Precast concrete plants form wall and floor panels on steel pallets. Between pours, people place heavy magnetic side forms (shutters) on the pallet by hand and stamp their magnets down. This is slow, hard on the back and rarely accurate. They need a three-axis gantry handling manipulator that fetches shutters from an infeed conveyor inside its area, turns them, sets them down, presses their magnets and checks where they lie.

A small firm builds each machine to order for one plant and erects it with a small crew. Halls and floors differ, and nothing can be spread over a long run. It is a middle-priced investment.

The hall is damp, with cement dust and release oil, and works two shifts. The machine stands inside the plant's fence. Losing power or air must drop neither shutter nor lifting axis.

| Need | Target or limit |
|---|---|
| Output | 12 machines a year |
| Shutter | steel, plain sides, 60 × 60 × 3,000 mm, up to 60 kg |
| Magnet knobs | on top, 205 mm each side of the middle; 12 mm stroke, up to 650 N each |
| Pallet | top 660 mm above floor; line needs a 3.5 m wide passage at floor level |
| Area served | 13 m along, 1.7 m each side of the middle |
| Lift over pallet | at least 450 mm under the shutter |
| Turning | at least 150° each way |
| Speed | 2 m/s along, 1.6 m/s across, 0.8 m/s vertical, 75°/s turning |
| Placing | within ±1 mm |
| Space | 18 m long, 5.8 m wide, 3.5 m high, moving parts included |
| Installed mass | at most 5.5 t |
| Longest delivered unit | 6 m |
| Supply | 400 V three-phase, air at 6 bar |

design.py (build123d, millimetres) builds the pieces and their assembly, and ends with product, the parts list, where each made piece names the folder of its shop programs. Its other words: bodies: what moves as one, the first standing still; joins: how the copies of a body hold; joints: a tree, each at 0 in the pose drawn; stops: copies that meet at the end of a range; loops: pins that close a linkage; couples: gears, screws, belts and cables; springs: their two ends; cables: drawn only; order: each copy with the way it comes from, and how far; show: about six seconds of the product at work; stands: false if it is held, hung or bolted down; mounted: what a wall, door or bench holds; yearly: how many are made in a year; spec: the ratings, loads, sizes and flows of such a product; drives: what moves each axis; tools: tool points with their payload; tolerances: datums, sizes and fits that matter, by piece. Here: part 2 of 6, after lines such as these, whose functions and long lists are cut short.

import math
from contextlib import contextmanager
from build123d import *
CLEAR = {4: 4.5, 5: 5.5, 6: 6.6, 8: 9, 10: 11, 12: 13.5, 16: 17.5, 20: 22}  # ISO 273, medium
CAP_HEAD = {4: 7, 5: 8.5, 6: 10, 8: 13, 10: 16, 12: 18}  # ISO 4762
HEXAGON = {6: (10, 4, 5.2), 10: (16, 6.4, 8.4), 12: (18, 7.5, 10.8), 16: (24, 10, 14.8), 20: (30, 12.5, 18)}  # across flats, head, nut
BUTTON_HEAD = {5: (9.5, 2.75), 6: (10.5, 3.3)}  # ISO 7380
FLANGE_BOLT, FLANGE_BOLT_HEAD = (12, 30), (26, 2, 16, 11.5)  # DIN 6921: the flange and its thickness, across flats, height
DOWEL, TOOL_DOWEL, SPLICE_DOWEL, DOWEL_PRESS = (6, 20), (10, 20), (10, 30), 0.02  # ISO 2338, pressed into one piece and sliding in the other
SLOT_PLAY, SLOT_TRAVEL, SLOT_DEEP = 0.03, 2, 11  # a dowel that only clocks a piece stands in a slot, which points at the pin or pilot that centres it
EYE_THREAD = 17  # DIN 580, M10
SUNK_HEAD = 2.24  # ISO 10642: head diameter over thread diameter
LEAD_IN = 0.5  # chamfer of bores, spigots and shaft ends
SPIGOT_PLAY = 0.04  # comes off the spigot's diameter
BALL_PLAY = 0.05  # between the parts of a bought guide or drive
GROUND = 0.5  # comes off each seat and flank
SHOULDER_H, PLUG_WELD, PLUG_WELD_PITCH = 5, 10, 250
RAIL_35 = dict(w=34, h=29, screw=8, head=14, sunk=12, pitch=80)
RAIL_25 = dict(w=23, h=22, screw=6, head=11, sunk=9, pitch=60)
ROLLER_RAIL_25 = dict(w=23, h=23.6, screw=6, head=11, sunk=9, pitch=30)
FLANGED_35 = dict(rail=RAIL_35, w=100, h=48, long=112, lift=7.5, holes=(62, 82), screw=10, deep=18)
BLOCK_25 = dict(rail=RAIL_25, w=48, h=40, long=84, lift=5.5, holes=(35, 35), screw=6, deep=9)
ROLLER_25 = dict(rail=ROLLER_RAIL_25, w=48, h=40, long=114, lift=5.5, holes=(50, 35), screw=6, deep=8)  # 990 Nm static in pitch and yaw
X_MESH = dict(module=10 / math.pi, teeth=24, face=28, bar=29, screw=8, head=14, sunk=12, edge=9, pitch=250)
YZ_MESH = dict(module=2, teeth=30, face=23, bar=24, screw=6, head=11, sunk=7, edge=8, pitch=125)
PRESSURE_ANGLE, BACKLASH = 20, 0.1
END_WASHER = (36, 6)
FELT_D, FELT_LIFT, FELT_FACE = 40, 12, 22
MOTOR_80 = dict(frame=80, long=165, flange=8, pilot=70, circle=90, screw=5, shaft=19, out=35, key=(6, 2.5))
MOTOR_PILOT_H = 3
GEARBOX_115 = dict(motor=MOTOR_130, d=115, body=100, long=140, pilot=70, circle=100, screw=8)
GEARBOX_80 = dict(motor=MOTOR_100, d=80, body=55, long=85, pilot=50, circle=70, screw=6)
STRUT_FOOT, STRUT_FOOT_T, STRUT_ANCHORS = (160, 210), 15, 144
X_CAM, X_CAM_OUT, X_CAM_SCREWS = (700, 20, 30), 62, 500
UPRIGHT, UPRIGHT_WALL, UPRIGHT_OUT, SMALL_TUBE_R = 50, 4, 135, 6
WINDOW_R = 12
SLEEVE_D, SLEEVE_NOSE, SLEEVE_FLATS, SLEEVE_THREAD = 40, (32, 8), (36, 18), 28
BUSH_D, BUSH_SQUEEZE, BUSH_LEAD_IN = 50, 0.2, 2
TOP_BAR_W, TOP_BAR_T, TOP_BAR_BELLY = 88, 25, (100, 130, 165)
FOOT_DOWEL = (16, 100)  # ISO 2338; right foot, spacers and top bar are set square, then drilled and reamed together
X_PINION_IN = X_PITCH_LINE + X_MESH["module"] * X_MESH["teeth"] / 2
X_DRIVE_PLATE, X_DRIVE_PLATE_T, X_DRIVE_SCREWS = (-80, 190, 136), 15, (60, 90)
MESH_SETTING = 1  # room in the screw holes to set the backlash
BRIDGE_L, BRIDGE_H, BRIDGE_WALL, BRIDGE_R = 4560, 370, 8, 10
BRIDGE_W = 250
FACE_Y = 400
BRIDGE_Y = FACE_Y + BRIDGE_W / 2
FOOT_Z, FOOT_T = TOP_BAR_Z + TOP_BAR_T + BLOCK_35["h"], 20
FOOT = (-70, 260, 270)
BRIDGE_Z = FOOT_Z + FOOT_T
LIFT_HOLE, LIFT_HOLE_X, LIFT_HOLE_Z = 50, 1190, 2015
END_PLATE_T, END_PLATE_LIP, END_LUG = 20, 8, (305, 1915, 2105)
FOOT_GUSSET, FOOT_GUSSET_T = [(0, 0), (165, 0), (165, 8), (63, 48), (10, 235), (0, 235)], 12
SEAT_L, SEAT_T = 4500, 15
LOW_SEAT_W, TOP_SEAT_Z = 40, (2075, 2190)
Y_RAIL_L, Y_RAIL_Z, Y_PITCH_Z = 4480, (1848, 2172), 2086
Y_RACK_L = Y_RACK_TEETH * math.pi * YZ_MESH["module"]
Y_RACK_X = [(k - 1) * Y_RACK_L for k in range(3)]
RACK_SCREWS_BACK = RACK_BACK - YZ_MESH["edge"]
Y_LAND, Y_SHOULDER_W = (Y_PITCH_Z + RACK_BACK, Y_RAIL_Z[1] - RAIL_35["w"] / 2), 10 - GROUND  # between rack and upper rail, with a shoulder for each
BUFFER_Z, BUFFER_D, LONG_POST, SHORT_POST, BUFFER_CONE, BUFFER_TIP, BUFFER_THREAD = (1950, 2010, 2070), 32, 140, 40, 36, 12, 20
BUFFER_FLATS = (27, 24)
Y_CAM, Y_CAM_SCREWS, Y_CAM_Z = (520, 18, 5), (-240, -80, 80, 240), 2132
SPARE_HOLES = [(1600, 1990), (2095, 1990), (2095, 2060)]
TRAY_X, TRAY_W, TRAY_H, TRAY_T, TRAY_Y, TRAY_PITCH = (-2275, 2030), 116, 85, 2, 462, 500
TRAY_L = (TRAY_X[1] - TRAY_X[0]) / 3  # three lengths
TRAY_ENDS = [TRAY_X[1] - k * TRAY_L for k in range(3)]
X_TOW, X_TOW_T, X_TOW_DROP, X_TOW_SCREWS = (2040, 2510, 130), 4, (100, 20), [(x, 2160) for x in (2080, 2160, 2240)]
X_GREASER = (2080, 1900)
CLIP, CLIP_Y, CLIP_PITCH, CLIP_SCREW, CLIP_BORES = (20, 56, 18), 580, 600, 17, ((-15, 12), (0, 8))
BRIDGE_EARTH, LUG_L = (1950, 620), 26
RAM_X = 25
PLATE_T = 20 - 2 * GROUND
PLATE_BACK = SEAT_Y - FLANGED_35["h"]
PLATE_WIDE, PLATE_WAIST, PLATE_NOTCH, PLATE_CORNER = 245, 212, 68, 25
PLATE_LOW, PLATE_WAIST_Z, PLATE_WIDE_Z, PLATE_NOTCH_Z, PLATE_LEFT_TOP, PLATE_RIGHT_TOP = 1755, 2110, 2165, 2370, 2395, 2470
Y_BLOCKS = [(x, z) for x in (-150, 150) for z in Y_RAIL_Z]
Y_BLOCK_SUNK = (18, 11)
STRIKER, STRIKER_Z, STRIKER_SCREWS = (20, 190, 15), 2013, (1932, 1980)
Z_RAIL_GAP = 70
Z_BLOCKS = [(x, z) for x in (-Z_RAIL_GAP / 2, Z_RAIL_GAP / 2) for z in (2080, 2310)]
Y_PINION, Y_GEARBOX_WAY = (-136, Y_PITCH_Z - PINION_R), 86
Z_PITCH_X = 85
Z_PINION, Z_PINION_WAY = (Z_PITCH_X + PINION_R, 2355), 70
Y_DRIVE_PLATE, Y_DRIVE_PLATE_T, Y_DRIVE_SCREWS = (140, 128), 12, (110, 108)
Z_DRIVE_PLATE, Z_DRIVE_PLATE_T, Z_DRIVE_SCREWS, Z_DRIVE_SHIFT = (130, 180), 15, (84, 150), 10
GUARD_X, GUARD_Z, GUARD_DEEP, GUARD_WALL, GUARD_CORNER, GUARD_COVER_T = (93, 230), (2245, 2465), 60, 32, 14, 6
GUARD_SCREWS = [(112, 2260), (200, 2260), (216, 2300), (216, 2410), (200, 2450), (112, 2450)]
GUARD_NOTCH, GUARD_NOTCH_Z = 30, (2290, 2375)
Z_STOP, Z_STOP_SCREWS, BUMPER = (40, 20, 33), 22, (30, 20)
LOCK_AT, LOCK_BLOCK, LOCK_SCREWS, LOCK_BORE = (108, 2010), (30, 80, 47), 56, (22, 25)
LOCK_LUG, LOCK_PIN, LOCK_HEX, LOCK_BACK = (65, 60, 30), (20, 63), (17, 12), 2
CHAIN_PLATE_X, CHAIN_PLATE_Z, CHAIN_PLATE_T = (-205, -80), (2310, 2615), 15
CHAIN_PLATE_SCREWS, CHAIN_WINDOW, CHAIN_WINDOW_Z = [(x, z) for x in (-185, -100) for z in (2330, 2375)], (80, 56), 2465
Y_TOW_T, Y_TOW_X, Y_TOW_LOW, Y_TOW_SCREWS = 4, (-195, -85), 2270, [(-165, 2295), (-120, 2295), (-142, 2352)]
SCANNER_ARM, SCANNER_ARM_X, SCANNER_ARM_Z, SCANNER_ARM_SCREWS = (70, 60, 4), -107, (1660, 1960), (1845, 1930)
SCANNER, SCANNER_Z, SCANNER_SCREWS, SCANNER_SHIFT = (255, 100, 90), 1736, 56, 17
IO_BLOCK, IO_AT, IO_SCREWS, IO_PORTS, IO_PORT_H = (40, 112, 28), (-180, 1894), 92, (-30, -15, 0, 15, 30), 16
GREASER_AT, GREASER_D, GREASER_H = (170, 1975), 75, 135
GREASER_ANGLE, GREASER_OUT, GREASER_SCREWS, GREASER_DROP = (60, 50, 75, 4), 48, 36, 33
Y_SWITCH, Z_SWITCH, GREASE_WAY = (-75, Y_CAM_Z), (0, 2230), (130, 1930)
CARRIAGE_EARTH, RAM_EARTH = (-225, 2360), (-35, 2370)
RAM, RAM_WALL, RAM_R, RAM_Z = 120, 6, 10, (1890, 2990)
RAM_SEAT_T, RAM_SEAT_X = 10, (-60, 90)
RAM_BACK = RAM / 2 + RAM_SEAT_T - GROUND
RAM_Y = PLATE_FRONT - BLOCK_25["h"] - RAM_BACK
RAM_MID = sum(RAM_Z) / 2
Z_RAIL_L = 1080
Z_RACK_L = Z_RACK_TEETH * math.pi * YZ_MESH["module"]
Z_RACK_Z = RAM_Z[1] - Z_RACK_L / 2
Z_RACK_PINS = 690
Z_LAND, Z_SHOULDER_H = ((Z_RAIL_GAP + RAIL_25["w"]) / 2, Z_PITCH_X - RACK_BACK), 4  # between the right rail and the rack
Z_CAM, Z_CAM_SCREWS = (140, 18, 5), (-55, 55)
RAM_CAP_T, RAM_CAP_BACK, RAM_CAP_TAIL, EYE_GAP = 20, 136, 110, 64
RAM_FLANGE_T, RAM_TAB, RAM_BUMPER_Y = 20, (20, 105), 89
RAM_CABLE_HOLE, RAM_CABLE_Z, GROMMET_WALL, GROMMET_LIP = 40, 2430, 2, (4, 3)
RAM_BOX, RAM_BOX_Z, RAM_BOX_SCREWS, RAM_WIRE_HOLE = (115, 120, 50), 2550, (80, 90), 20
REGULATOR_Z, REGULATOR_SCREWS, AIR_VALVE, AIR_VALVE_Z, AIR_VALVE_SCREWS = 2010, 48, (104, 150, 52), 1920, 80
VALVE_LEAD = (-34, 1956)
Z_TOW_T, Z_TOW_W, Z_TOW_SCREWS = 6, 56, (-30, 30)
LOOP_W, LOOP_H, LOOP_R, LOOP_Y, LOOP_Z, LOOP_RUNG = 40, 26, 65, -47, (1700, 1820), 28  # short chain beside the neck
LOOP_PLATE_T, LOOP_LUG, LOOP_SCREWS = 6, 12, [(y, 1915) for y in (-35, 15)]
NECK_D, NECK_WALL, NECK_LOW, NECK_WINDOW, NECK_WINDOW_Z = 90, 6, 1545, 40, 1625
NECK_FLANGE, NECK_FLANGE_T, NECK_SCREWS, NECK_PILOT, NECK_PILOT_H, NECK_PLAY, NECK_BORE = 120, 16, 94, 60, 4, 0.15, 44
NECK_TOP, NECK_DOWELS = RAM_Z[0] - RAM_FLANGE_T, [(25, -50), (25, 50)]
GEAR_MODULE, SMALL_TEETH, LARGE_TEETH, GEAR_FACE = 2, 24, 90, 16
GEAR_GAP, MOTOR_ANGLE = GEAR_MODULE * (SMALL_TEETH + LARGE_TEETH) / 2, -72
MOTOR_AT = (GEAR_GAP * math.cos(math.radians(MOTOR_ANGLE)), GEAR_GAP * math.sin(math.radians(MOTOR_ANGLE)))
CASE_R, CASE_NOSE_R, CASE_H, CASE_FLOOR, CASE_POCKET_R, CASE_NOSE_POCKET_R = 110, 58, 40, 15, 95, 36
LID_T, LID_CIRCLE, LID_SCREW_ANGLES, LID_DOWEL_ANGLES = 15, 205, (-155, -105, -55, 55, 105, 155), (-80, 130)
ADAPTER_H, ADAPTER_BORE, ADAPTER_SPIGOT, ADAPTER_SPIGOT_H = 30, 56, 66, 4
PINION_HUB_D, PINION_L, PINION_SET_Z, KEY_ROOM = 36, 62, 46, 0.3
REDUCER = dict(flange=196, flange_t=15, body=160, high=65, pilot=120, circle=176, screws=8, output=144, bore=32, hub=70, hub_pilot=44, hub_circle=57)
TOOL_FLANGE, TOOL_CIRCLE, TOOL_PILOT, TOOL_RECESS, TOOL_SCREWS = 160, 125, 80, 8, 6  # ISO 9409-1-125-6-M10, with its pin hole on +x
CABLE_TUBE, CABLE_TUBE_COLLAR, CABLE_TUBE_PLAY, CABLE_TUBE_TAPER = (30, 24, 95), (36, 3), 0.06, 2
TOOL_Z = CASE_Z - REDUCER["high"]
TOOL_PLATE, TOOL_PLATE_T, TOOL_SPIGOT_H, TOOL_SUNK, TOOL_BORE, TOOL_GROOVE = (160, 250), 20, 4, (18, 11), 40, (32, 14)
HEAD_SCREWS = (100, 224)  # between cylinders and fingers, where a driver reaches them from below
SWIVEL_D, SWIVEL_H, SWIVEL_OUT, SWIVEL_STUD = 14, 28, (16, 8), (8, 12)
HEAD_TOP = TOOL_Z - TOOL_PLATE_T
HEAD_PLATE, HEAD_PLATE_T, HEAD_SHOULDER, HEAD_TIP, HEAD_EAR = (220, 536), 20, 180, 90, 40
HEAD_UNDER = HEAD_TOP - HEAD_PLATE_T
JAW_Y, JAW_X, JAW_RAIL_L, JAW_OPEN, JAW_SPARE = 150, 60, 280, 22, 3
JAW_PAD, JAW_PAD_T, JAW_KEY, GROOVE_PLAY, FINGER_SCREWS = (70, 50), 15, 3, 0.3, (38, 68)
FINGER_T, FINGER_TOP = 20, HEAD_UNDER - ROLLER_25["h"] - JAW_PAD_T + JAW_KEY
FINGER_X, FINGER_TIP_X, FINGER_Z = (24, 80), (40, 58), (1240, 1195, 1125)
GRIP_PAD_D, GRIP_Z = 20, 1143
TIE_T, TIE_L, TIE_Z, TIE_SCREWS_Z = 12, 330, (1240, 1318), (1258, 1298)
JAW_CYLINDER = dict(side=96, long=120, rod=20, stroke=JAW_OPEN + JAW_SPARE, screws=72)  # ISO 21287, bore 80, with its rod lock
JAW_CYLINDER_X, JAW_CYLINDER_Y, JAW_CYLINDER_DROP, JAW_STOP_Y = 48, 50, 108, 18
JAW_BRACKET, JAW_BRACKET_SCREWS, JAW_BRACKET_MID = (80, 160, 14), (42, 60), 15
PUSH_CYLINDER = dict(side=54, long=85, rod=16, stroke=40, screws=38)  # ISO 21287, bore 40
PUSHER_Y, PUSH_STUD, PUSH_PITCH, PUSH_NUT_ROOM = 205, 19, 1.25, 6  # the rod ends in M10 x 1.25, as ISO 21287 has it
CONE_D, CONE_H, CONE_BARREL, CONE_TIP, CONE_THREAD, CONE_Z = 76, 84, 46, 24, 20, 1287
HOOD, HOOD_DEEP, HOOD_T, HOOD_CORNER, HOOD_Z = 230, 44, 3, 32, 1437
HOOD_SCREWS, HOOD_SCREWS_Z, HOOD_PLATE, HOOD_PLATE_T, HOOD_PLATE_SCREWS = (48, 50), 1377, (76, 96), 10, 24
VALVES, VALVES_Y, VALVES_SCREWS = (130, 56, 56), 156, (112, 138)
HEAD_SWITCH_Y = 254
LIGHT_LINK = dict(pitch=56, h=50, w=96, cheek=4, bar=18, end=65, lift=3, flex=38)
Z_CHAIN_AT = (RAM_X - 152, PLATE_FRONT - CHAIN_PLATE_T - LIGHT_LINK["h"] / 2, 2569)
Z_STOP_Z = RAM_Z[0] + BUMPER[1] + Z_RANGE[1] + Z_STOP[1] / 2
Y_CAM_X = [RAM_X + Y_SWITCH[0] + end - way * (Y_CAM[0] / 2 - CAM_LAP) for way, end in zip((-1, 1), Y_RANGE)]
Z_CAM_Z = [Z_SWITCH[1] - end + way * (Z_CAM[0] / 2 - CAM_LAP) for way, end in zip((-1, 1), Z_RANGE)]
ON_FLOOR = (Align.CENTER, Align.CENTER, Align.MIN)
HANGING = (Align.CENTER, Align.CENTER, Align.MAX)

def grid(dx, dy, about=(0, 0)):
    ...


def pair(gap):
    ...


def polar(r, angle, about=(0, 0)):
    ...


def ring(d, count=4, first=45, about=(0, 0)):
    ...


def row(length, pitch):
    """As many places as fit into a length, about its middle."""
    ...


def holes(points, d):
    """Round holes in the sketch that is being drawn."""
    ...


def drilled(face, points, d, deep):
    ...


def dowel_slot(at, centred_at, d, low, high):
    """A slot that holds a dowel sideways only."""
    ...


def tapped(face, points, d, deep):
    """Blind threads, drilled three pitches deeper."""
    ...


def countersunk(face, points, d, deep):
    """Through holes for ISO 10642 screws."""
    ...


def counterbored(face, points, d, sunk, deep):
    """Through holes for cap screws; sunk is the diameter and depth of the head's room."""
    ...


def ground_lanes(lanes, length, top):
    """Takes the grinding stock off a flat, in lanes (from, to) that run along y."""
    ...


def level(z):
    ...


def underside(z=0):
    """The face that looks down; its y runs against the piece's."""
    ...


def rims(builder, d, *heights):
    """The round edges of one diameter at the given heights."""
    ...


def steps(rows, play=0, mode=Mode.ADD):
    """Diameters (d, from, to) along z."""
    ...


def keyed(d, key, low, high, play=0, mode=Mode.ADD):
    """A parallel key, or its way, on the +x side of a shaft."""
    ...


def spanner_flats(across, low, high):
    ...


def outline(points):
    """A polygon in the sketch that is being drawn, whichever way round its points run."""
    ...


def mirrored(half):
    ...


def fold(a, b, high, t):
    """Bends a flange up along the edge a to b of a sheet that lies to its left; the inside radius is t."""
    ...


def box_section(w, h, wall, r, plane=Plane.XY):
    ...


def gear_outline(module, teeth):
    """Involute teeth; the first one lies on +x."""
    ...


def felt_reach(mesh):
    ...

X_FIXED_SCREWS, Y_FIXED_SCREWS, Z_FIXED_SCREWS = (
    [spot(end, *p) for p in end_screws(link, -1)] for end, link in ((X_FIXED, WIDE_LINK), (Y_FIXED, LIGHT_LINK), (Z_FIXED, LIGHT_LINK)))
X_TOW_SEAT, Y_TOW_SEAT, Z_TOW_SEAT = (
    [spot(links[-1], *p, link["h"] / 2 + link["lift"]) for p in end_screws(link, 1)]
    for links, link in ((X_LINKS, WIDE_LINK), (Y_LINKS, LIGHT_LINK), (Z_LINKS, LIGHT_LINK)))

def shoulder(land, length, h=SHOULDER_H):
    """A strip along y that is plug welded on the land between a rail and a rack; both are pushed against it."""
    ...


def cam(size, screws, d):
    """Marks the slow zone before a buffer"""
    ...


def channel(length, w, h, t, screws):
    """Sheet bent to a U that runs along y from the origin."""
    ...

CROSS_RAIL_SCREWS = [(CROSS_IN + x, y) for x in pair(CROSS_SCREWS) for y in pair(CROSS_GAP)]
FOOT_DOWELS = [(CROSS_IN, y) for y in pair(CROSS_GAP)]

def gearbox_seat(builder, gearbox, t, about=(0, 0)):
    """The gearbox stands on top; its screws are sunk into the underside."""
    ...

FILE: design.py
def make_x_drive_plate():
    outer, inner, w = X_DRIVE_PLATE
    with BuildPart() as plate:
        with BuildSketch():
            with Locations(((outer + inner) / 2, 0)):
                RectangleRounded(inner - outer, w, 12)
            holes(grid(*X_DRIVE_SCREWS), 10)
            holes([(X_PINION_IN + felt_reach(X_MESH), 0)], 8)
            holes([(-X_CAM_OUT, 0)], 12)
        extrude(amount=X_DRIVE_PLATE_T)
        gearbox_seat(plate, GEARBOX_115, X_DRIVE_PLATE_T, (X_PINION_IN, 0))
    return plate.part


def make_end_washer():
    """Holds a pinion against its shoulder"""
    d, t = END_WASHER
    with BuildPart() as washer:
        Cylinder(d / 2, t, align=ON_FLOOR)
        chamfer(rims(washer, d, t), LEAD_IN)
        countersunk(level(t), [(0, 0)], 8, t)
    return washer.part


# ================================================================ bridge
TRAY_SCREWS = [(0, TRAY_L / 2 + y) for y in row(TRAY_L, TRAY_PITCH)]
CLIP_X = row(TRAY_X[1] - TRAY_X[0], CLIP_PITCH)
X_GREASER_SCREWS = [(s * X_GREASER[0] + x, X_GREASER[1] - GREASER_DROP) for s in (-1, 1) for x in pair(GREASER_SCREWS)]


def make_bridge_tube():
    """The origin lies in the middle of its underside."""
    front, back = Plane.XZ.offset(BRIDGE_W / 2), Plane.XZ.offset(BRIDGE_WALL - BRIDGE_W / 2)
    with BuildPart() as tube:
        extrude(box_section(BRIDGE_W, BRIDGE_H, BRIDGE_WALL, BRIDGE_R, Plane.YZ.shift_origin((0, 0, BRIDGE_H / 2))), amount=BRIDGE_L / 2, both=True)
        drilled(front, [(x, LIFT_HOLE_Z - BRIDGE_Z) for x in pair(2 * LIFT_HOLE_X)], LIFT_HOLE, BRIDGE_W)
        drilled(front, [(x, z - BRIDGE_Z) for x, z in SPARE_HOLES], 10, BRIDGE_WALL)
        drilled(level(BRIDGE_H), [(end - y, TRAY_Y - BRIDGE_Y) for end in TRAY_ENDS for _, y in TRAY_SCREWS], 6, BRIDGE_WALL)
        drilled(level(BRIDGE_H), [(p.X, p.Y - BRIDGE_Y) for p in Y_FIXED_SCREWS], 6, BRIDGE_WALL)
        drilled(level(BRIDGE_H), [(x, CLIP_Y + CLIP_SCREW - BRIDGE_Y) for x in CLIP_X] + [(BRIDGE_EARTH[0], BRIDGE_EARTH[1] - BRIDGE_Y)], 6, BRIDGE_WALL)
        drilled(back, [(x, z - BRIDGE_Z) for x, z in X_TOW_SCREWS], 8, BRIDGE_WALL)
        drilled(back, [(x, z - BRIDGE_Z) for x, z in X_GREASER_SCREWS], 6, BRIDGE_WALL)
    return tube.part


def make_end_plate():
    """x runs along the runway from the bridge's middle, y up from its underside; the lug carries the buffers."""
    half, top = BRIDGE_W / 2 + END_PLATE_LIP, BRIDGE_H + END_PLATE_LIP
    lug, lug_low, lug_top = END_LUG[0] - BRIDGE_Y, END_LUG[1] - BRIDGE_Z, END_LUG[2] - BRIDGE_Z
    with BuildPart() as plate:
        with BuildSketch():
            outline([(half, 0), (half, top), (-half, top), (-half, lug_top + 20), (lug, lug_top), (lug, lug_low), (-half, lug_low - 20), (-half, 0)])
            holes([(PLATE_BACK - PLATE_T / 2 - BRIDGE_Y, z - BRIDGE_Z) for z in BUFFER_Z], CLEAR[10])
        extrude(amount=END_PLATE_T)
    return plate.part


def make_bridge_foot():
    outer, inner, w = FOOT
    with BuildPart() as plate:
        with BuildSketch():
            with Locations(((outer + inner) / 2, 0)):
                RectangleRounded(inner - outer, w, 5)
            holes(CROSS_RAIL_SCREWS, 8)
            holes(FOOT_DOWELS, FOOT_DOWEL[0])
        extrude(amount=FOOT_T)
    return plate.part


def make_foot_gusset():
    with BuildPart() as plate:
        with BuildSketch():
            outline(FOOT_GUSSET)
        extrude(amount=FOOT_GUSSET_T)
    return plate.part


def make_low_seat():
    with BuildPart() as flat:
        with BuildSketch():
            Rectangle(SEAT_L, LOW_SEAT_W)
            holes([(x, 0) for x in row(Y_RAIL_L, RAIL_35["pitch"])], RAIL_35["screw"])
        extrude(amount=SEAT_T - GROUND)
    return flat.part


Y_LANES = [(near - Y_RAIL_Z[1], far - Y_RAIL_Z[1]) for near, far in ((TOP_SEAT_Z[0], Y_LAND[0]), (Y_LAND[1], TOP_SEAT_Z[1]))]


def make_top_seat():
    """y runs up from the upper rail."""
    low, top = (z - Y_RAIL_Z[1] for z in TOP_SEAT_Z)
    rack_screws = Y_PITCH_Z + RACK_SCREWS_BACK - Y_RAIL_Z[1]
    with BuildPart() as flat:
        with BuildSketch():
            with Locations((0, (low + top) / 2)):
                Rectangle(SEAT_L, top - low)
            holes([(x, 0) for x in row(Y_RAIL_L, RAIL_35["pitch"])], RAIL_35["screw"])
            holes([(mid + x, rack_screws) for mid in Y_RACK_X for x in row(Y_RACK_L, YZ_MESH["pitch"])], YZ_MESH["screw"])
            holes([(mid + x, Y_CAM_Z - Y_RAIL_Z[1]) for mid in Y_CAM_X for x in Y_CAM_SCREWS], 4)
        extrude(amount=SEAT_T)
        with Locations(Rot(0, 0, 90)):
            ground_lanes(Y_LANES, SEAT_L, SEAT_T)
    return flat.part


def make_bridge_shoulder():
    """Ground on its +y flank, and stitch welded along the other"""
    with BuildPart() as strip:
        Box(SEAT_L, Y_SHOULDER_W, SHOULDER_H, align=(Align.CENTER, Align.MAX, Align.MIN))
    return strip.part


def make_bridge_cam():
    return cam(Y_CAM, Y_CAM_SCREWS, 4)


def make_limit_cam():
    return cam(Z_CAM, Z_CAM_SCREWS, 4)


def buffer_post(length):
    with BuildPart() as post:
        Cylinder(BUFFER_D / 2, length, align=ON_FLOOR)
        chamfer(post.edges().filter_by(GeomType.CIRCLE), 2 * LEAD_IN)
        if length < 2 * BUFFER_D:
            Hole(10 / 2)
        else:
            tapped(level(length), [(0, 0)], 10, BUFFER_THREAD)
            tapped(underside(), [(0, 0)], 10, BUFFER_THREAD)
            spanner_flats(BUFFER_FLATS[0], *(length / 2 + z for z in pair(BUFFER_FLATS[1])))
    return post.part


def make_long_buffer_post():
    return buffer_post(LONG_POST)


def make_short_buffer_post():
    return buffer_post(SHORT_POST)


def make_tray():
    """Runs along y from its right-hand end."""
    return channel(TRAY_L, TRAY_W, TRAY_H, TRAY_T, TRAY_SCREWS)


def make_middle_tray():
    """Has two more holes, for the chain's fixed end."""
    return channel(TRAY_L, TRAY_W, TRAY_H, TRAY_T, TRAY_SCREWS + [(p.Y - TRAY_Y, TRAY_ENDS[1] - p.X) for p in Y_FIXED_SCREWS])


def make_x_tow_arm():
    """The shelf for the chain's end lies face down; the leg, on y = 0, is screwed to the back of the bridge."""
    inner, outer, w = X_TOW
    t, top = X_TOW_T, X_TOW_SEAT[0].Z
    leg = Plane.XZ.offset(-t)
    with BuildPart() as sheet:
        with BuildSketch():
            outline([(0, -2 * t), (outer - inner, -2 * t), (outer - inner, -w), (0, -w)])
            holes([(p.X - inner, FACE_Y + BRIDGE_W - p.Y) for p in X_TOW_SEAT], CLEAR[6])
        extrude(amount=t)
        fold((outer - inner, -2 * t), (0, -2 * t), X_TOW_DROP[0], t)
        with BuildSketch(leg):
            step = BRIDGE_L / 2 - inner - 10
            outline([(step, X_TOW_DROP[0]), (step, X_TOW_DROP[1]), (outer - inner, X_TOW_DROP[1]), (outer - inner, X_TOW_DROP[0])])
        extrude(amount=2 * t, mode=Mode.SUBTRACT)
        drilled(Plane.XZ.offset(t), [(x - inner, top - z) for x, z in X_TOW_SCREWS], CLEAR[8], t)
    return sheet.part


def make_greaser_angle():
    """The shelf lies face down; the leg stands on y = 0."""
    w, drop, out, t = GREASER_ANGLE
    with BuildPart() as sheet:
        with BuildSketch():
            with Locations((0, -(out + 2 * t) / 2)):
                Rectangle(w, out - 2 * t)
            holes([(0, -GREASER_OUT)], CLEAR[12])
        extrude(amount=t)
        fold((w / 2, -2 * t), (-w / 2, -2 * t), drop, t)
        drilled(Plane.XZ.offset(t), [(x, GREASER_DROP) for x in pair(GREASER_SCREWS)], CLEAR[6], t)
    return sheet.part


# ================================================================ carriage
Y_BLOCK_SCREWS = [p for about in Y_BLOCKS for p in grid(*FLANGED_35["holes"], about)]
Z_BLOCK_SCREWS = [p for about in Z_BLOCKS for p in grid(*BLOCK_25["holes"], about)]
Z_DRIVE_MID = (Z_PINION[0] + Z_DRIVE_SHIFT, Z_PINION[1])
Z_FELT = (Z_PINION[0] + felt_reach(YZ_MESH), Z_PINION[1])


def make_carriage_plate():
    """Drawn in the machine's heights; the ram's side looks up. The Y drive is set from that side, and rolls out through its slot"""
    def side(s, top):
        return [(s * (PLATE_WAIST - PLATE_CORNER), PLATE_LOW), (s * PLATE_WAIST, PLATE_LOW + PLATE_CORNER), (s * PLATE_WAIST, PLATE_WAIST_Z),
                (s * PLATE_WIDE, PLATE_WIDE_Z), (s * PLATE_WIDE, top), (s * PLATE_NOTCH, top), (s * PLATE_NOTCH, PLATE_NOTCH_Z)]

    notch = Plane((0, PLATE_NOTCH_Z, PLATE_T / 2), x_dir=(1, 0, 0), z_dir=(0, 1, 0))
    left_edge = Plane((-PLATE_WAIST, 0, PLATE_T / 2), x_dir=(0, 1, 0), z_dir=(-1, 0, 0))
    with BuildPart() as plate:
        with BuildSketch() as shape:
            outline(side(1, PLATE_RIGHT_TOP) + side(-1, PLATE_LEFT_TOP)[::-1])
            fillet(shape.vertices(), 5)
            holes([Y_PINION], Y_GEARBOX_WAY)
            with Locations(Y_PINION):
                Rectangle(PLATE_WIDE, Y_GEARBOX_WAY, align=(Align.MAX, Align.CENTER), mode=Mode.SUBTRACT)
            holes(grid(*Y_DRIVE_SCREWS, Y_PINION), CLEAR[8] + MESH_SETTING)
            holes([Z_PINION], Z_PINION_WAY)
            holes(Z_BLOCK_SCREWS + [GREASE_WAY], CLEAR[6])
            holes([(x, Z_STOP_Z) for x in pair(Z_STOP_SCREWS)], CLEAR[8])
            holes([(LOCK_AT[0], LOCK_AT[1] + z) for z in pair(LOCK_SCREWS)], CLEAR[10])
            holes(grid(*Z_DRIVE_SCREWS, Z_DRIVE_MID) + [Z_FELT], 8)
            holes(CHAIN_PLATE_SCREWS + Y_TOW_SCREWS + [(SCANNER_ARM_X, z) for z in SCANNER_ARM_SCREWS], 8)
            holes(GUARD_SCREWS + [CARRIAGE_EARTH] + [(GREASER_AT[0] + x, GREASER_AT[1] - GREASER_DROP) for x in pair(GREASER_SCREWS)], 6)
            holes([(IO_AT[0], IO_AT[1] + z) for z in pair(IO_SCREWS)], 5)
            holes([Y_SWITCH, Z_SWITCH], 12)
        extrude(amount=PLATE_T)
        counterbored(level(PLATE_T), Y_BLOCK_SCREWS, FLANGED_35["screw"], Y_BLOCK_SUNK, PLATE_T)
        tapped(notch, [(x, 0) for x in pair(Z_RAIL_GAP)], 8, 14)
        tapped(left_edge, [(z, 0) for z in STRIKER_SCREWS], 8, 18)
    return plate.part


def make_striker_bar():
    """Spans the Y drive's slot and bears on the plate's edge above and below it, so that all three left cones meet steel"""
    with BuildPart() as bar:
        Box(*STRIKER, align=ON_FLOOR)
        countersunk(level(STRIKER[2]), [(0, z - STRIKER_Z) for z in STRIKER_SCREWS], 8, STRIKER[2])
    return bar.part


def make_y_drive_plate():
    with BuildPart() as plate:
        with BuildSketch():
            RectangleRounded(*Y_DRIVE_PLATE, 8)
            holes(grid(*Y_DRIVE_SCREWS) + [(felt_reach(YZ_MESH), 0)], 8)
        extrude(amount=Y_DRIVE_PLATE_T)
        gearbox_seat(plate, GEARBOX_80, Y_DRIVE_PLATE_T)
    return plate.part


def make_z_drive_plate():
    with BuildPart() as plate:
        with BuildSketch():
            with Locations((Z_DRIVE_SHIFT, 0)):
                RectangleRounded(*Z_DRIVE_PLATE, 8)
            holes(grid(*Z_DRIVE_SCREWS, (Z_DRIVE_SHIFT, 0)), CLEAR[8] + MESH_SETTING)
        extrude(amount=Z_DRIVE_PLATE_T)
        gearbox_seat(plate, GEARBOX_115, Z_DRIVE_PLATE_T)
    return plate.part


def guard_outline():
    """About the Z pinion's axis."""
    (left, right), (low, top), c = (x - Z_PINION[0] for x in GUARD_X), (z - Z_PINION[1] for z in GUARD_Z), GUARD_CORNER
    return [(left, low), (right - c, low), (right, low + c), (right, top - c), (right - c, top), (left, top)]


GUARD_HOLES = [(x - Z_PINION[0], z - Z_PINION[1]) for x, z in GUARD_SCREWS]


def make_guard_frame():
    """Open toward the rack."""
    low = guard_outline()[0][1]
    with BuildPart() as frame:
        with BuildSketch():
            outline(guard_outline())
            RectangleRounded(2 * (GUARD_X[1] - Z_PINION[0] - GUARD_WALL), 2 * (-low - GUARD_WALL), 16, mode=Mode.SUBTRACT)
            holes(GUARD_HOLES, CLEAR[6])
        extrude(amount=GUARD_DEEP)
        drilled(Plane.XZ.offset(-low), [(felt_reach(YZ_MESH), FELT_LIFT / 2)], CLEAR[5], GUARD_WALL)  # grease line
    return frame.part


def make_guard_cover():
    with BuildPart() as cover:
        with BuildSketch():
            outline(guard_outline())
            holes(GUARD_HOLES, CLEAR[6])
            holes([(GUARD_X[0] - Z_PINION[0], z - Z_PINION[1]) for z in GUARD_NOTCH_Z], GUARD_NOTCH)
        extrude(amount=GUARD_COVER_T)
    return cover.part


def make_ram_stop():
    with BuildPart() as block:
        Box(*Z_STOP, align=ON_FLOOR)
        tapped(underside(), [(x, 0) for x in pair(Z_STOP_SCREWS)], 8, 18)
    return block.part


def make_lock_block():
    """Stands on the carriage plate; the lock pin's bore looks up."""
    with BuildPart() as block:
        Box(*LOCK_BLOCK, align=ON_FLOOR)
        tapped(underside(), [(0, y) for y in pair(LOCK_SCREWS)], 10, 18)
        drilled(level(LOCK_BLOCK[2]), [(0, 0)], *LOCK_BORE)
    return block.part


def make_chain_plate():
    """Holds the fixed end of the Z chain; drawn in the machine's heights."""
    (left, right), (low, top) = CHAIN_PLATE_X, CHAIN_PLATE_Z
    with BuildPart() as plate:
        with BuildSketch():
            with Locations(((left + right) / 2, (low + top) / 2)):
                RectangleRounded(right - left, top - low, 6)
            with Locations(((left + right) / 2, CHAIN_WINDOW_Z)):
                RectangleRounded(*CHAIN_WINDOW, WINDOW_R, mode=Mode.SUBTRACT)
            holes(CHAIN_PLATE_SCREWS, CLEAR[8])
            holes([(p.X - RAM_X, p.Z) for p in Z_FIXED_SCREWS], 6)
        extrude(amount=CHAIN_PLATE_T)
    return plate.part


def make_y_tow_arm():
    """The shelf for the chain's end lies face down; the leg, on y = 0, is screwed to the back of the carriage"""
    t, top, (left, right) = Y_TOW_T, Y_TOW_SEAT[0].Z, Y_TOW_X
    seat = [(p.X - RAM_X, PLATE_BACK - p.Y) for p in Y_TOW_SEAT]
    mid_x, mid_y, half = seat[0][0], PLATE_BACK - TRAY_Y, LIGHT_LINK["w"] / 2
    with BuildPart() as sheet:
        with BuildSketch():
            outline([(left, -2 * t), (right, -2 * t), (right, -6 * t), (mid_x + 20, mid_y + half), (mid_x + 20, mid_y - half), (mid_x - 30, mid_y - half), (left, -6 * t)])
            holes(seat, CLEAR[6])
        extrude(amount=t)
        fold((right, -2 * t), (left, -2 * t), top - Y_TOW_LOW, t)
        drilled(Plane.XZ.offset(t), [(x, top - z) for x, z in Y_TOW_SCREWS], CLEAR[8], t)
    return sheet.part


def make_scanner_arm():
    """The screws' heads pass through one wall and bear on the other."""
    w, deep, wall = SCANNER_ARM
    low, top = SCANNER_ARM_Z
    with BuildPart() as tube:
        extrude(box_section(w, deep, wall, SMALL_TUBE_R), amount=top - low)
        for face, across, heights, d in ((Plane.XZ.offset(deep / 2), deep, SCANNER_ARM_SCREWS, 8), (Plane.YZ.offset(w / 2), w, [SCANNER_Z + z for z in pair(SCANNER_SCREWS)], 6)):
            drilled(face, [(0, z - low) for z in heights], CLEAR[d], across)
            drilled(face, [(0, z - low) for z in heights], CAP_HEAD[d] + 1, wall)
    return tube.part


# ================================================================ ram
Z_TOW_Z = Z_TOW_SEAT[0].Z


def make_ram_tube():
    """The origin lies on its axis, at its lower end."""
    low, top = RAM_Z
    front, left = Plane.XZ.offset(RAM / 2), Plane.YZ.offset(RAM_WALL - RAM / 2)
    with BuildPart() as tube:
        extrude(box_section(RAM, RAM, RAM_WALL, RAM_R), amount=top - low)
        drilled(front, [(0, RAM_CABLE_Z - low)], RAM_CABLE_HOLE, RAM_WALL)
        drilled(front, [(x, z - low) for x, z in ((0, RAM_BOX_Z), (0, REGULATOR_Z), VALVE_LEAD)], RAM_WIRE_HOLE, RAM_WALL)
        drilled(front, grid(*RAM_BOX_SCREWS, (0, RAM_BOX_Z - low)), 5, RAM_WALL)
        drilled(front, [(x, z - low) for gap, z in ((REGULATOR_SCREWS, REGULATOR_Z), (AIR_VALVE_SCREWS, AIR_VALVE_Z)) for x in pair(gap)], 5, RAM_WALL)
        drilled(front, [(RAM_EARTH[0], RAM_EARTH[1] - low)], 6, RAM_WALL)
        drilled(left, [(y, Z_TOW_Z - low) for y in Z_TOW_SCREWS] + [(y, z - low) for y, z in LOOP_SCREWS], 6, RAM_WALL)
    return tube.part


Z_LANES = [(RAM_SEAT_X[0], Z_LAND[0]), (Z_LAND[1], RAM_SEAT_X[1])]


def make_ram_seat():
    """Carries both rails and the rack; y runs down from the ram's middle."""
    left, right = RAM_SEAT_X
    with BuildPart() as flat:
        with BuildSketch():
            with Locations(((left + right) / 2, 0)):
                Rectangle(right - left, RAM_Z[1] - RAM_Z[0])
            holes([(x, y) for x in pair(Z_RAIL_GAP) for y in row(Z_RAIL_L, RAIL_25["pitch"])], RAIL_25["screw"])
            holes([(Z_PITCH_X - RACK_SCREWS_BACK, RAM_MID - Z_RACK_Z + y) for y in row(Z_RACK_L, YZ_MESH["pitch"])], YZ_MESH["screw"])
            holes([(Z_PITCH_X - RACK_SCREWS_BACK, RAM_MID - Z_RACK_Z + y) for y in pair(Z_RACK_PINS)], DOWEL[0] - DOWEL_PRESS)
            holes([(0, RAM_MID - mid + y) for mid in Z_CAM_Z for y in Z_CAM_SCREWS], 4)
        extrude(amount=RAM_SEAT_T)
        ground_lanes(Z_LANES, RAM_Z[1] - RAM_Z[0], RAM_SEAT_T)
    return flat.part


def make_ram_shoulder():
    return shoulder(Z_LAND, Z_RAIL_L, Z_SHOULDER_H)


def make_ram_cap():
    """Its tail lands on the carriage's bumpers, so the ram can't fall out."""
    with BuildPart() as plate:
        with BuildSketch():
            outline(mirrored([(RAM / 2, -RAM / 2), (RAM / 2, RAM_BACK), (RAM_CAP_TAIL / 2, RAM_CAP_BACK)]))
            holes([(x, 0) for x in pair(EYE_GAP)], 10)
        extrude(amount=RAM_CAP_T)
    return plate.part


def make_ram_flange():
    """The neck's face looks up; the tab on -y carries the upper bumper."""
    w, reach = RAM_TAB
    with BuildPart() as plate:
        with BuildSketch():
            outline(mirrored([(RAM / 2, RAM / 2), (RAM / 2, -RAM_BACK), (w / 2, -RAM_BACK), (w / 2, -reach)]))
            holes([(0, 0)], NECK_PILOT)
            holes(grid(NECK_SCREWS, NECK_SCREWS) + [(0, -RAM_BUMPER_Y)], 8)
            holes(NECK_DOWELS, DOWEL[0])
        extrude(amount=RAM_FLANGE_T)
        chamfer(rims(plate, NECK_PILOT, RAM_FLANGE_T), LEAD_IN)
    return plate.part

def make_lock_lug():
    """Welded to the ram's right wall and to its seat; x runs out from that wall."""
    w, h, t = LOCK_LUG
    with BuildPart() as lug:
        with BuildSketch():
            Rectangle(w, h, align=(Align.MIN, Align.CENTER))
            holes([(LOCK_AT[0] - RAM / 2, 0)], LOCK_PIN[0])
        extrude(amount=t)
    return lug.part


def make_lock_pin():
    """Its tip lies on z = 0. The nut is run on from there before the pin goes into the lug, as the hexagon's corners don't pass through it."""
    (d, thread), (across, end) = LOCK_PIN, LOCK_HEX
    with BuildPart() as pin:
        steps([(d, 0, thread)])
        hexagon(across, thread, thread + end)
        chamfer(rims(pin, d, 0), 2 * LEAD_IN)
    return pin.part


def make_z_tow_arm():
    """The leg on the ram's left wall lies flat, x running back from the chain's end; the flange carries that end."""
    t, half, front = Z_TOW_T, Z_TOW_W / 2, Z_TOW_SEAT[0].Y - RAM_Y
    with BuildPart() as sheet:
        with BuildSketch():
            outline([(2 * t, -half), (Z_TOW_SCREWS[1] - front + 15, -half), (Z_TOW_SCREWS[1] - front + 15, half), (2 * t, half)])
            holes([(y - front, 0) for y in Z_TOW_SCREWS], CLEAR[6])
        extrude(amount=t)
        fold((2 * t, half), (2 * t, -half), RAM_X - RAM / 2 - Z_CHAIN_AT[0] + LIGHT_LINK["w"] / 2, t)
        drilled(Plane.YZ.offset(t), [(0, RAM_X - RAM / 2 - p.X) for p in Z_TOW_SEAT], 6, t)
    return sheet.part


LOOP_LUGS = [(LOOP_Y + y, LOOP_Z[0] - LOOP_LUG) for y in pair(2 * LOOP_R)]


def make_loop_plate():
    """A fork on the ram's left wall that holds both ends of the short chain; drawn in the machine's heights."""
    (near, low), (far, _) = LOOP_LUGS
    (first, top), (second, _) = LOOP_SCREWS
    e = LOOP_H / 2
    with BuildPart() as plate:
        with BuildSketch():
            outline([(near - e, low - e), (near + e, low - e), (near + e, LOOP_Z[1]), (far - e, LOOP_Z[1]), (far - e, low - e), (far + e, low - e),
                     (far + e, top + e), (first - e, top + e), (near - e, LOOP_Z[1] + 2 * e)])
            holes(LOOP_SCREWS, CLEAR[6])
            holes(LOOP_LUGS, 5)
        extrude(amount=LOOP_PLATE_T)
    return plate.part


# ================================================================ rotary unit
LID_SCREWS = [polar(LID_CIRCLE / 2, MOTOR_ANGLE + a) for a in LID_SCREW_ANGLES]
LID_DOWELS = [polar(LID_CIRCLE / 2, MOTOR_ANGLE + a) for a in LID_DOWEL_ANGLES]
REDUCER_DOWEL = polar(REDUCER["circle"] / 2, 180 / REDUCER["screws"])
NECK_L = NECK_TOP - NECK_LOW - 2 * NECK_FLANGE_T


def make_neck_tube():
    with BuildPart() as tube:
        with BuildSketch():
            Circle(NECK_D / 2)
            holes([(0, 0)], NECK_D - 2 * NECK_WALL)
        extrude(amount=NECK_L)
        drilled(Plane.YZ, [(0, NECK_WINDOW_Z - NECK_LOW - NECK_FLANGE_T)], NECK_WINDOW, NECK_D)
    return tube.part


def make_neck_flange():
    with BuildPart() as flange:
        with BuildSketch():
            Rectangle(NECK_FLANGE, NECK_FLANGE)
            holes(grid(NECK_SCREWS, NECK_SCREWS), CLEAR[8])
            holes(NECK_DOWELS, DOWEL[0] - DOWEL_PRESS)
        extrude(amount=NECK_FLANGE_T)
        top = NECK_FLANGE_T + NECK_PILOT_H
        steps([(NECK_PILOT - NECK_PLAY, NECK_FLANGE_T, top)])
        Hole(NECK_BORE / 2)
        chamfer(rims(flange, NECK_PILOT - NECK_PLAY, top) + rims(flange, NECK_BORE, top), LEAD_IN)
    return flange.part


def case_outline():
    """The belt round the large gear's and the pinion's circle."""
    spread = math.degrees(math.acos((CASE_R - CASE_NOSE_R) / GEAR_GAP))
    with BuildSketch(mode=Mode.PRIVATE) as shape:
        with BuildLine():
            big = ThreePointArc(*[polar(CASE_R, MOTOR_ANGLE + a) for a in (spread, 180, -spread)])
            nose = ThreePointArc(*[polar(CASE_NOSE_R, MOTOR_ANGLE + a, MOTOR_AT) for a in (-spread, 0, spread)])
            Line(big @ 1, nose @ 0)
            Line(nose @ 1, big @ 0)
        make_face()
    return shape.sketch


def make_gear_case():
    with BuildPart() as case:
        extrude(case_outline(), amount=CASE_H, dir=(0, 0, 1))
        drilled(level(CASE_H), [(0, 0)], 2 * CASE_POCKET_R, CASE_H - CASE_FLOOR)
        drilled(level(CASE_H), [MOTOR_AT], 2 * CASE_NOSE_POCKET_R, CASE_H - CASE_FLOOR)
        drilled(level(CASE_FLOOR), [(0, 0)], REDUCER["pilot"], CASE_FLOOR)
        chamfer(rims(case, REDUCER["pilot"], 0), LEAD_IN)
        drilled(level(CASE_FLOOR), ring(REDUCER["circle"], REDUCER["screws"], 0), 8, CASE_FLOOR)
        dowel_slot(REDUCER_DOWEL, (0, 0), DOWEL[0], 0, SLOT_DEEP)
        tapped(level(CASE_H), LID_SCREWS, 6, 17)
        drilled(level(CASE_H), LID_DOWELS, DOWEL[0] - DOWEL_PRESS, CASE_H)
    return case.part


def make_gear_lid():
    seat = LID_T - NECK_PILOT_H - 1
    with BuildPart() as lid:
        extrude(case_outline(), amount=LID_T, dir=(0, 0, 1))
        drilled(level(LID_T), [(0, 0)], NECK_PILOT, LID_T - seat)
        drilled(level(LID_T), [(0, 0)], CABLE_TUBE[0], LID_T)
        drilled(level(LID_T), [MOTOR_AT], ADAPTER_SPIGOT, LID_T)
        chamfer(rims(lid, NECK_PILOT, LID_T) + rims(lid, ADAPTER_SPIGOT, LID_T) + rims(lid, CABLE_TUBE[0], seat), LEAD_IN)
        drilled(level(LID_T), grid(NECK_SCREWS, NECK_SCREWS), 8, LID_T)
        drilled(level(LID_T), ring(MOTOR_80["circle"], about=MOTOR_AT), MOTOR_80["screw"], LID_T)
        drilled(level(LID_T), LID_SCREWS, CLEAR[6], LID_T)
        drilled(level(LID_T), [LID_DOWELS[0], *NECK_DOWELS], DOWEL[0], LID_T)
        dowel_slot(LID_DOWELS[1], LID_DOWELS[0], DOWEL[0], 0, LID_T)
    return lid.part


def make_motor_adapter():
    side, spigot = MOTOR_80["frame"], ADAPTER_SPIGOT - SPIGOT_PLAY
    with BuildPart() as adapter:
        with BuildSketch():
            Rectangle(side, side)
            holes(ring(MOTOR_80["circle"]), CLEAR[MOTOR_80["screw"]])
        extrude(amount=ADAPTER_H)
        steps([(spigot, -ADAPTER_SPIGOT_H, 0)])
        Hole(ADAPTER_BORE / 2)
        drilled(level(ADAPTER_H), [(0, 0)], MOTOR_80["pilot"], MOTOR_PILOT_H + 1)
        chamfer(rims(adapter, MOTOR_80["pilot"], ADAPTER_H) + rims(adapter, spigot, -ADAPTER_SPIGOT_H), LEAD_IN)
    return adapter.part


def make_motor_pinion():
    """Keyed to the motor's shaft and held by a set screw opposite the key."""
    with BuildPart() as pinion:
        extrude(gear_outline(GEAR_MODULE, SMALL_TEETH), amount=GEAR_FACE, dir=(0, 0, 1))
        steps([(PINION_HUB_D, GEAR_FACE, PINION_L)])
        Hole(MOTOR_80["shaft"] / 2)
        chamfer(rims(pinion, PINION_HUB_D, PINION_L) + rims(pinion, MOTOR_80["shaft"], PINION_L), LEAD_IN)
        keyed(MOTOR_80["shaft"], (MOTOR_80["key"][0], MOTOR_80["key"][1] + KEY_ROOM), 0, PINION_L, mode=Mode.SUBTRACT)
        drilled(Plane.YZ, [(0, PINION_SET_Z)], 6, PINION_HUB_D)
    return pinion.part


def make_centre_gear():
    with BuildPart() as gear:
        extrude(gear_outline(GEAR_MODULE, LARGE_TEETH), amount=GEAR_FACE, dir=(0, 0, 1))
        Hole(REDUCER["hub_pilot"] / 2)
        chamfer(rims(gear, REDUCER["hub_pilot"], 0), LEAD_IN)
        countersunk(level(GEAR_FACE), ring(REDUCER["hub_circle"]), 5, GEAR_FACE)
    return gear.part


def make_cable_tube():
    """Bonded into the lid; it keeps the hose and the bus cable off the reducer's fast hub."""
    (d, bore, length), (collar, collar_h) = CABLE_TUBE, CABLE_TUBE_COLLAR
    seat, shank = (d - CABLE_TUBE_PLAY) / 2, (d - 1) / 2
    with BuildPart() as tube:
        with BuildSketch(Plane.XZ):
            outline([(bore / 2, collar_h), (collar / 2, collar_h), (collar / 2, 0), (seat, 0), (seat, -LID_T), (shank, -LID_T - CABLE_TUBE_TAPER), (shank, -length), (bore / 2, -length)])
        revolve(axis=Axis.Z)
        chamfer(rims(tube, 2 * shank, -length), LEAD_IN)
    return tube.part


# ================================================================ head
JAW_RAIL_SCREWS = [(x, y) for x in row(JAW_RAIL_L, ROLLER_RAIL_25["pitch"]) for y in pair(2 * JAW_Y)]
VALVE_SCREWS = [(x, VALVES_SCREWS[1]) for x in pair(VALVES_SCREWS[0])]
TOOL_HOLES, TOOL_PIN = ring(TOOL_CIRCLE, TOOL_SCREWS, 30), (TOOL_CIRCLE / 2, 0)
HEAD_DOWELS = [(0, y) for y in pair(HEAD_SCREWS[1])]
BRACKET_FOOT_SCREWS = grid(*JAW_BRACKET_SCREWS, (JAW_BRACKET_MID, JAW_CYLINDER_Y))


def cylinder_screws(cylinder, about=(0, 0)):
    return grid(cylinder["screws"], cylinder["screws"], about)


def make_tool_plate():
    """Stays on the reducer's flange, so that the gripper comes off whole; hose and bus cable leave by the groove in its underside"""
    spigot, top = TOOL_PILOT - SPIGOT_PLAY, TOOL_PLATE_T + TOOL_SPIGOT_H
    with BuildPart() as plate:
        with BuildSketch():
            RectangleRounded(*TOOL_PLATE, 15)
            holes(grid(*HEAD_SCREWS), 10)
            holes(HEAD_DOWELS, TOOL_DOWEL[0] - DOWEL_PRESS)
        extrude(amount=TOOL_PLATE_T)
        dowel_slot(TOOL_PIN, (0, 0), TOOL_DOWEL[0], TOOL_PLATE_T - SLOT_DEEP, TOOL_PLATE_T)
        steps([(spigot, TOOL_PLATE_T, top)])
        Hole(TOOL_BORE / 2)
        chamfer(rims(plate, spigot, top) + rims(plate, TOOL_BORE, top), LEAD_IN)
        Box(TOOL_PLATE[0], *TOOL_GROOVE, align=(Align.MAX, Align.CENTER, Align.MIN), mode=Mode.SUBTRACT)
        counterbored(underside(), TOOL_HOLES, 10, TOOL_SUNK, TOOL_PLATE_T)
    return plate.part


def make_head_plate():
    """The tool plate's face looks up; ears carry the ends of the jaws' rails."""
    w, length = HEAD_PLATE
    front = Plane((0, -length / 2, HEAD_PLATE_T / 2), x_dir=(1, 0, 0), z_dir=(0, -1, 0))
    with BuildPart() as plate:
        with BuildSketch():
            outline(mirrored([(HEAD_TIP / 2, -length / 2), (w / 2, -HEAD_SHOULDER), (w / 2, HEAD_SHOULDER), (HEAD_TIP / 2, length / 2)]))
            with Locations(*[(0, y) for y in pair(2 * JAW_Y)]):
                RectangleRounded(JAW_RAIL_L, HEAD_EAR, 5)
            holes(grid(*HEAD_SCREWS), CLEAR[10])
            holes([HEAD_DOWELS[0]], TOOL_DOWEL[0])
            holes([(0, 0)], SWIVEL_STUD[0])
            holes(JAW_RAIL_SCREWS, 6)
            holes([(side * x, side * y) for side in (-1, 1) for x, y in BRACKET_FOOT_SCREWS], 8)
            holes(VALVE_SCREWS + [p for y in pair(2 * PUSHER_Y) for p in cylinder_screws(PUSH_CYLINDER, (0, y))], 5)
            holes([(0, HEAD_SWITCH_Y)], 12)
        extrude(amount=HEAD_PLATE_T)
        dowel_slot(HEAD_DOWELS[1], HEAD_DOWELS[0], TOOL_DOWEL[0], 0, HEAD_PLATE_T)
        tapped(front, [(x, 0) for x in pair(HOOD_PLATE_SCREWS)], 6, 17)
    return plate.part


def make_jaw_bracket():
    """Angle steel that holds a jaw's cylinder low, to spare the blocks; the foot lies on y = 0, the leg on x = 0"""
    foot, leg, t = JAW_BRACKET
    with BuildPart() as angle:
        with BuildSketch():
            outline([(0, 0), (foot, 0), (foot, t), (t, t), (t, leg), (0, leg)])
        extrude(amount=JAW_CYLINDER["side"] / 2, both=True)
        drilled(Plane.XZ, grid(*JAW_BRACKET_SCREWS, (JAW_CYLINDER_X + t - JAW_BRACKET_MID, 0)), CLEAR[8], t)
        drilled(Plane.YZ.offset(t), cylinder_screws(JAW_CYLINDER, (JAW_CYLINDER_DROP, 0)), CLEAR[10], t)
        drilled(Plane.YZ.offset(t), [(JAW_CYLINDER_DROP, 0)], CLEAR[JAW_CYLINDER["rod"]], t)
    return angle.part


def make_jaw_pad():
    """The groove that keys the finger looks up"""
    with BuildPart() as pad:
        Box(*JAW_PAD, JAW_PAD_T, align=ON_FLOOR)
        with Locations((0, 0, JAW_PAD_T)):
            Box(JAW_PAD[0], FINGER_T + GROOVE_PLAY, JAW_KEY, align=HANGING, mode=Mode.SUBTRACT)
        drilled(level(JAW_PAD_T), grid(*ROLLER_25["holes"]), CLEAR[6], JAW_PAD_T)
        countersunk(underside(), [(x - JAW_X, 0) for x in FINGER_SCREWS], 8, JAW_PAD_T)
    return pad.part


def make_finger():
    """x runs out from the shutter's middle, y up to the pad."""
    (inner, outer), (tip_in, tip_out) = FINGER_X, FINGER_TIP_X
    knee, wrist, tip = (z - FINGER_TOP for z in FINGER_Z)
    top = Plane((0, 0, FINGER_T / 2), x_dir=(1, 0, 0), z_dir=(0, 1, 0))
    back = Plane((outer, 0, FINGER_T / 2), x_dir=(0, 1, 0), z_dir=(1, 0, 0))
    with BuildPart() as finger:
        with BuildSketch():
            outline([(inner, 0), (inner, knee), (tip_in, wrist), (tip_in, tip), (tip_out - 6, tip), (tip_out, tip + 6), (tip_out, wrist), (outer, knee), (outer, 0)])
        extrude(amount=FINGER_T)
        tapped(top, [(x, 0) for x in FINGER_SCREWS], 8, 20)
        tapped(back, [(z - FINGER_TOP, 0) for z in TIE_SCREWS_Z], 8, 16)
        drilled(back, [(GRIP_Z - FINGER_TOP, 0)], CLEAR[6], outer)
    return finger.part


def make_tie_plate():
    """Joins the two fingers of one side to their cylinder; y runs from the head plate's underside."""
    low, top = (z - HEAD_UNDER for z in TIE_Z)
    with BuildPart() as plate:
        with BuildSketch():
            with Locations((0, (low + top) / 2)):
                RectangleRounded(TIE_L, top - low, 5)
            holes([(x, z - HEAD_UNDER) for x in pair(2 * JAW_Y) for z in TIE_SCREWS_Z], CLEAR[8])
            holes([(JAW_CYLINDER_Y, -JAW_CYLINDER_DROP)], CLEAR[12])
            holes([(JAW_STOP_Y, -JAW_CYLINDER_DROP)], 10)
        extrude(amount=TIE_T)
    return plate.part


def make_push_cone():
    with BuildPart() as cone:
        with BuildSketch(Plane.XZ):
            outline([(0, 0), (CONE_D / 2 - 1, 0), (CONE_D / 2, -1), (CONE_D / 2, -CONE_BARREL), (CONE_TIP / 2, -CONE_H), (0, -CONE_H)])
        revolve(axis=Axis.Z)
        tapped(level(0), [(0, 0)], 10, CONE_THREAD)
    return cone.part


def make_hood_plate():
    """y runs from the middle of the hood's screws"""
    w, h = HOOD_PLATE
    with BuildPart() as plate:
        with BuildSketch():
            with Locations((0, TOOL_Z - HOOD_SCREWS_Z - h / 2)):
                RectangleRounded(w, h, 4)
            holes(grid(*HOOD_SCREWS), 5)
        extrude(amount=HOOD_PLATE_T)
        countersunk(level(HOOD_PLATE_T), [(x, HEAD_TOP - HEAD_PLATE_T / 2 - HOOD_SCREWS_Z) for x in pair(HOOD_PLATE_SCREWS)], 6, HOOD_PLATE_T)
    return plate.part


def make_hood():
    """Lies on its face; y runs down."""
    flat, edge = HOOD / 2 - 2 * HOOD_T, HOOD / 2 - HOOD_CORNER
    corners = [(flat, -edge), (flat, edge), (edge, flat), (-edge, flat), (-flat, edge), (-flat, -edge), (-edge, -flat), (edge, -flat)]
    with BuildPart() as hood:
        with BuildSketch():
            outline(corners)
            holes(grid(*HOOD_SCREWS, (0, HOOD_Z - HOOD_SCREWS_Z)), CLEAR[5])
        extrude(amount=HOOD_T)
        for a, b in zip(corners[::2], corners[1::2]):
            fold(a, b, HOOD_DEEP, HOOD_T)
    return hood.part


# ================================================================ bought: fasteners
def key_socket(face, d):
    with BuildSketch(face, mode=Mode.PRIVATE) as socket:
        RegularPolygon(0.32 * d, 6, major_radius=False)
    extrude(socket.sketch, amount=-0.4 * d, mode=Mode.SUBTRACT)


def make_cap_screw(d, length):
    with BuildPart() as screw:
        steps([(CAP_HEAD[d], 0, d), (d, -length, 0)])
        key_socket(level(d), d)
    return screw.part


def make_sunk_screw(d, length):
    with BuildPart() as screw:
        Cone(d / 2, SUNK_HEAD * d / 2, (SUNK_HEAD - 1) * d / 2, align=HANGING)
        steps([(d, -length, 0)])
        key_socket(level(0), d)
    return screw.part


def make_button_screw(d, length):
    head, h = BUTTON_HEAD[d]
    with BuildPart() as screw:
        Cone(head / 2, 0.4 * d, h, align=ON_FLOOR)
        steps([(d, -length, 0)])
        key_socket(level(h), d)
    return screw.part


def make_set_screw(d, length):
    with BuildPart() as screw:
        steps([(d, -length, 0)])
        key_socket(level(0), d)
    return screw.part


def hexagon(across, low, high):
    with BuildSketch(level(low), mode=Mode.PRIVATE) as flats:
        RegularPolygon(across / 2, 6, major_radius=False)
    extrude(flats.sketch, amount=high - low)


def make_bolt(d, length):
    with BuildPart() as bolt:
        hexagon(HEXAGON[d][0], 0, HEXAGON[d][1])
        steps([(d, -length, 0)])
    return bolt.part


def make_flange_bolt():
    (d, length), (flange, flange_t, across, h) = FLANGE_BOLT, FLANGE_BOLT_HEAD
    with BuildPart() as bolt:
        hexagon(across, flange_t, h)
        steps([(flange, 0, flange_t), (d, -length, 0)])
    return bolt.part


def make_nut(d, thin=False):
    across, _, h = HEXAGON[d]
    with BuildPart() as nut:
        hexagon(across, 0, d / 2 if thin else h)
        Hole(d / 2)
    return nut.part


def make_washer(bore, d, t):
    with BuildPart() as washer:
        Cylinder(d / 2, t, align=ON_FLOOR)
        Hole(bore / 2)
    return washer.part


def make_dowel(d, length):
    with BuildPart() as pin:
        Cylinder(d / 2, length, align=ON_FLOOR)
        chamfer(pin.edges().filter_by(GeomType.CIRCLE), d / 10)
    return pin.part


def make_mount_bush():
    """Squeezed between top bar and sleeve, it passes the drive force without play"""
    with BuildPart() as bush:
        Cylinder((BUSH_D + BUSH_SQUEEZE) / 2, TOP_BAR_T, align=ON_FLOOR)
        Hole((SLEEVE_D - BUSH_SQUEEZE) / 2)
        chamfer(rims(bush, SLEEVE_D - BUSH_SQUEEZE, 0, TOP_BAR_T), BUSH_LEAD_IN)
        chamfer(rims(bush, BUSH_D + BUSH_SQUEEZE, 0, TOP_BAR_T), 2 * LEAD_IN)
    return bush.part


def make_anchor():
    """M20 stud, washer and nut; what lies in the concrete is left off"""
    with BuildPart() as anchor:
        steps([(20, -STRUT_FOOT_T, 28), (37, 0, 3)])
        hexagon(HEXAGON[20][0], 3, 3 + HEXAGON[20][2])
    return anchor.part


def make_eye_bolt():
    """DIN 580, M10."""
    with BuildPart() as eye:
        steps([(25, 0, 7), (10, -EYE_THREAD, 0)])
        with Locations(Pos(0, 0, 23.5) * Rot(90, 0, 0)):
            Torus(17.5, 5)
    return eye.part


# ================================================================ bought: guides and racks
def rail_section(rail, play=0):
    w, h = rail["w"] / 2 + play, rail["h"]
    return mirrored([(w, 0), (w, 0.3 * h + play), (w - 3, 0.42 * h + play), (w - 3, 0.6 * h - play), (w, 0.72 * h - play), (w, h - 1.5 + play), (w - 1.5, h + play)])


def make_rail(rail, length):
    """Along x, standing on z = 0."""
    screws = [(x, 0) for x in row(length, rail["pitch"])]
    with BuildPart() as bar:
        with BuildSketch(Plane.YZ):
            outline(rail_section(rail))
        extrude(amount=length / 2, both=True)
        drilled(level(rail["h"]), screws, CLEAR[rail["screw"]], rail["h"])
        drilled(level(rail["h"]), screws, rail["head"], rail["sunk"])
    return bar.part


def make_block(block):
    """In its rail's axes: a steel body between two end caps with wipers."""
    w, h, lift, narrow = block["w"], block["h"], block["lift"], 2 * block["rail"]["w"]
    with BuildPart() as body:
        with BuildSketch(Plane.YZ):
            outline(mirrored([(narrow / 2 + 1, lift), (narrow / 2 + 1, h - block["deep"] - 2), (w / 2, h - block["deep"]), (w / 2, h)]))
        extrude(amount=0.36 * block["long"], both=True)
        with Locations((0, 0, lift)):
            Box(block["long"], narrow, h - lift - 2, align=ON_FLOOR)
        with BuildSketch(Plane.YZ):
            outline(rail_section(block["rail"], BALL_PLAY))
        extrude(amount=block["long"], both=True, mode=Mode.SUBTRACT)
        drilled(level(h), grid(*block["holes"]), block["screw"], block["deep"])
    return body.part


def make_rack(mesh, teeth, pins=()):
    """Along x about its middle, pitch line on y = 0, teeth toward +y; a gap lies at each end and in the middle."""
    m, pitch, lean = mesh["module"], math.pi * mesh["module"], math.tan(math.radians(PRESSURE_ANGLE))
    half, back = teeth * pitch / 2, m - mesh["bar"]
    tooth = [(pitch / 4 - 1.25 * m * lean, -1.25 * m), (pitch / 4 + m * lean, m), (3 * pitch / 4 - m * lean, m), (3 * pitch / 4 + 1.25 * m * lean, -1.25 * m)]
    screws = [(x, back + mesh["edge"]) for x in row(2 * half, mesh["pitch"])]
    with BuildPart() as rack:
        with BuildSketch():
            outline([(half, -1.25 * m), (half, back), (-half, back), (-half, -1.25 * m), *[(k * pitch - half + x, y) for k in range(teeth) for x, y in tooth]])
        extrude(amount=mesh["bar"])
        with Locations(*[(*p, mesh["bar"]) for p in screws]):
            CounterBoreHole(CLEAR[mesh["screw"]] / 2, mesh["head"] / 2, mesh["sunk"], mesh["bar"])
        if pins:
            drilled(level(mesh["bar"]), [(x, back + mesh["edge"]) for x in pins], DOWEL[0], mesh["bar"])
    return rack.part
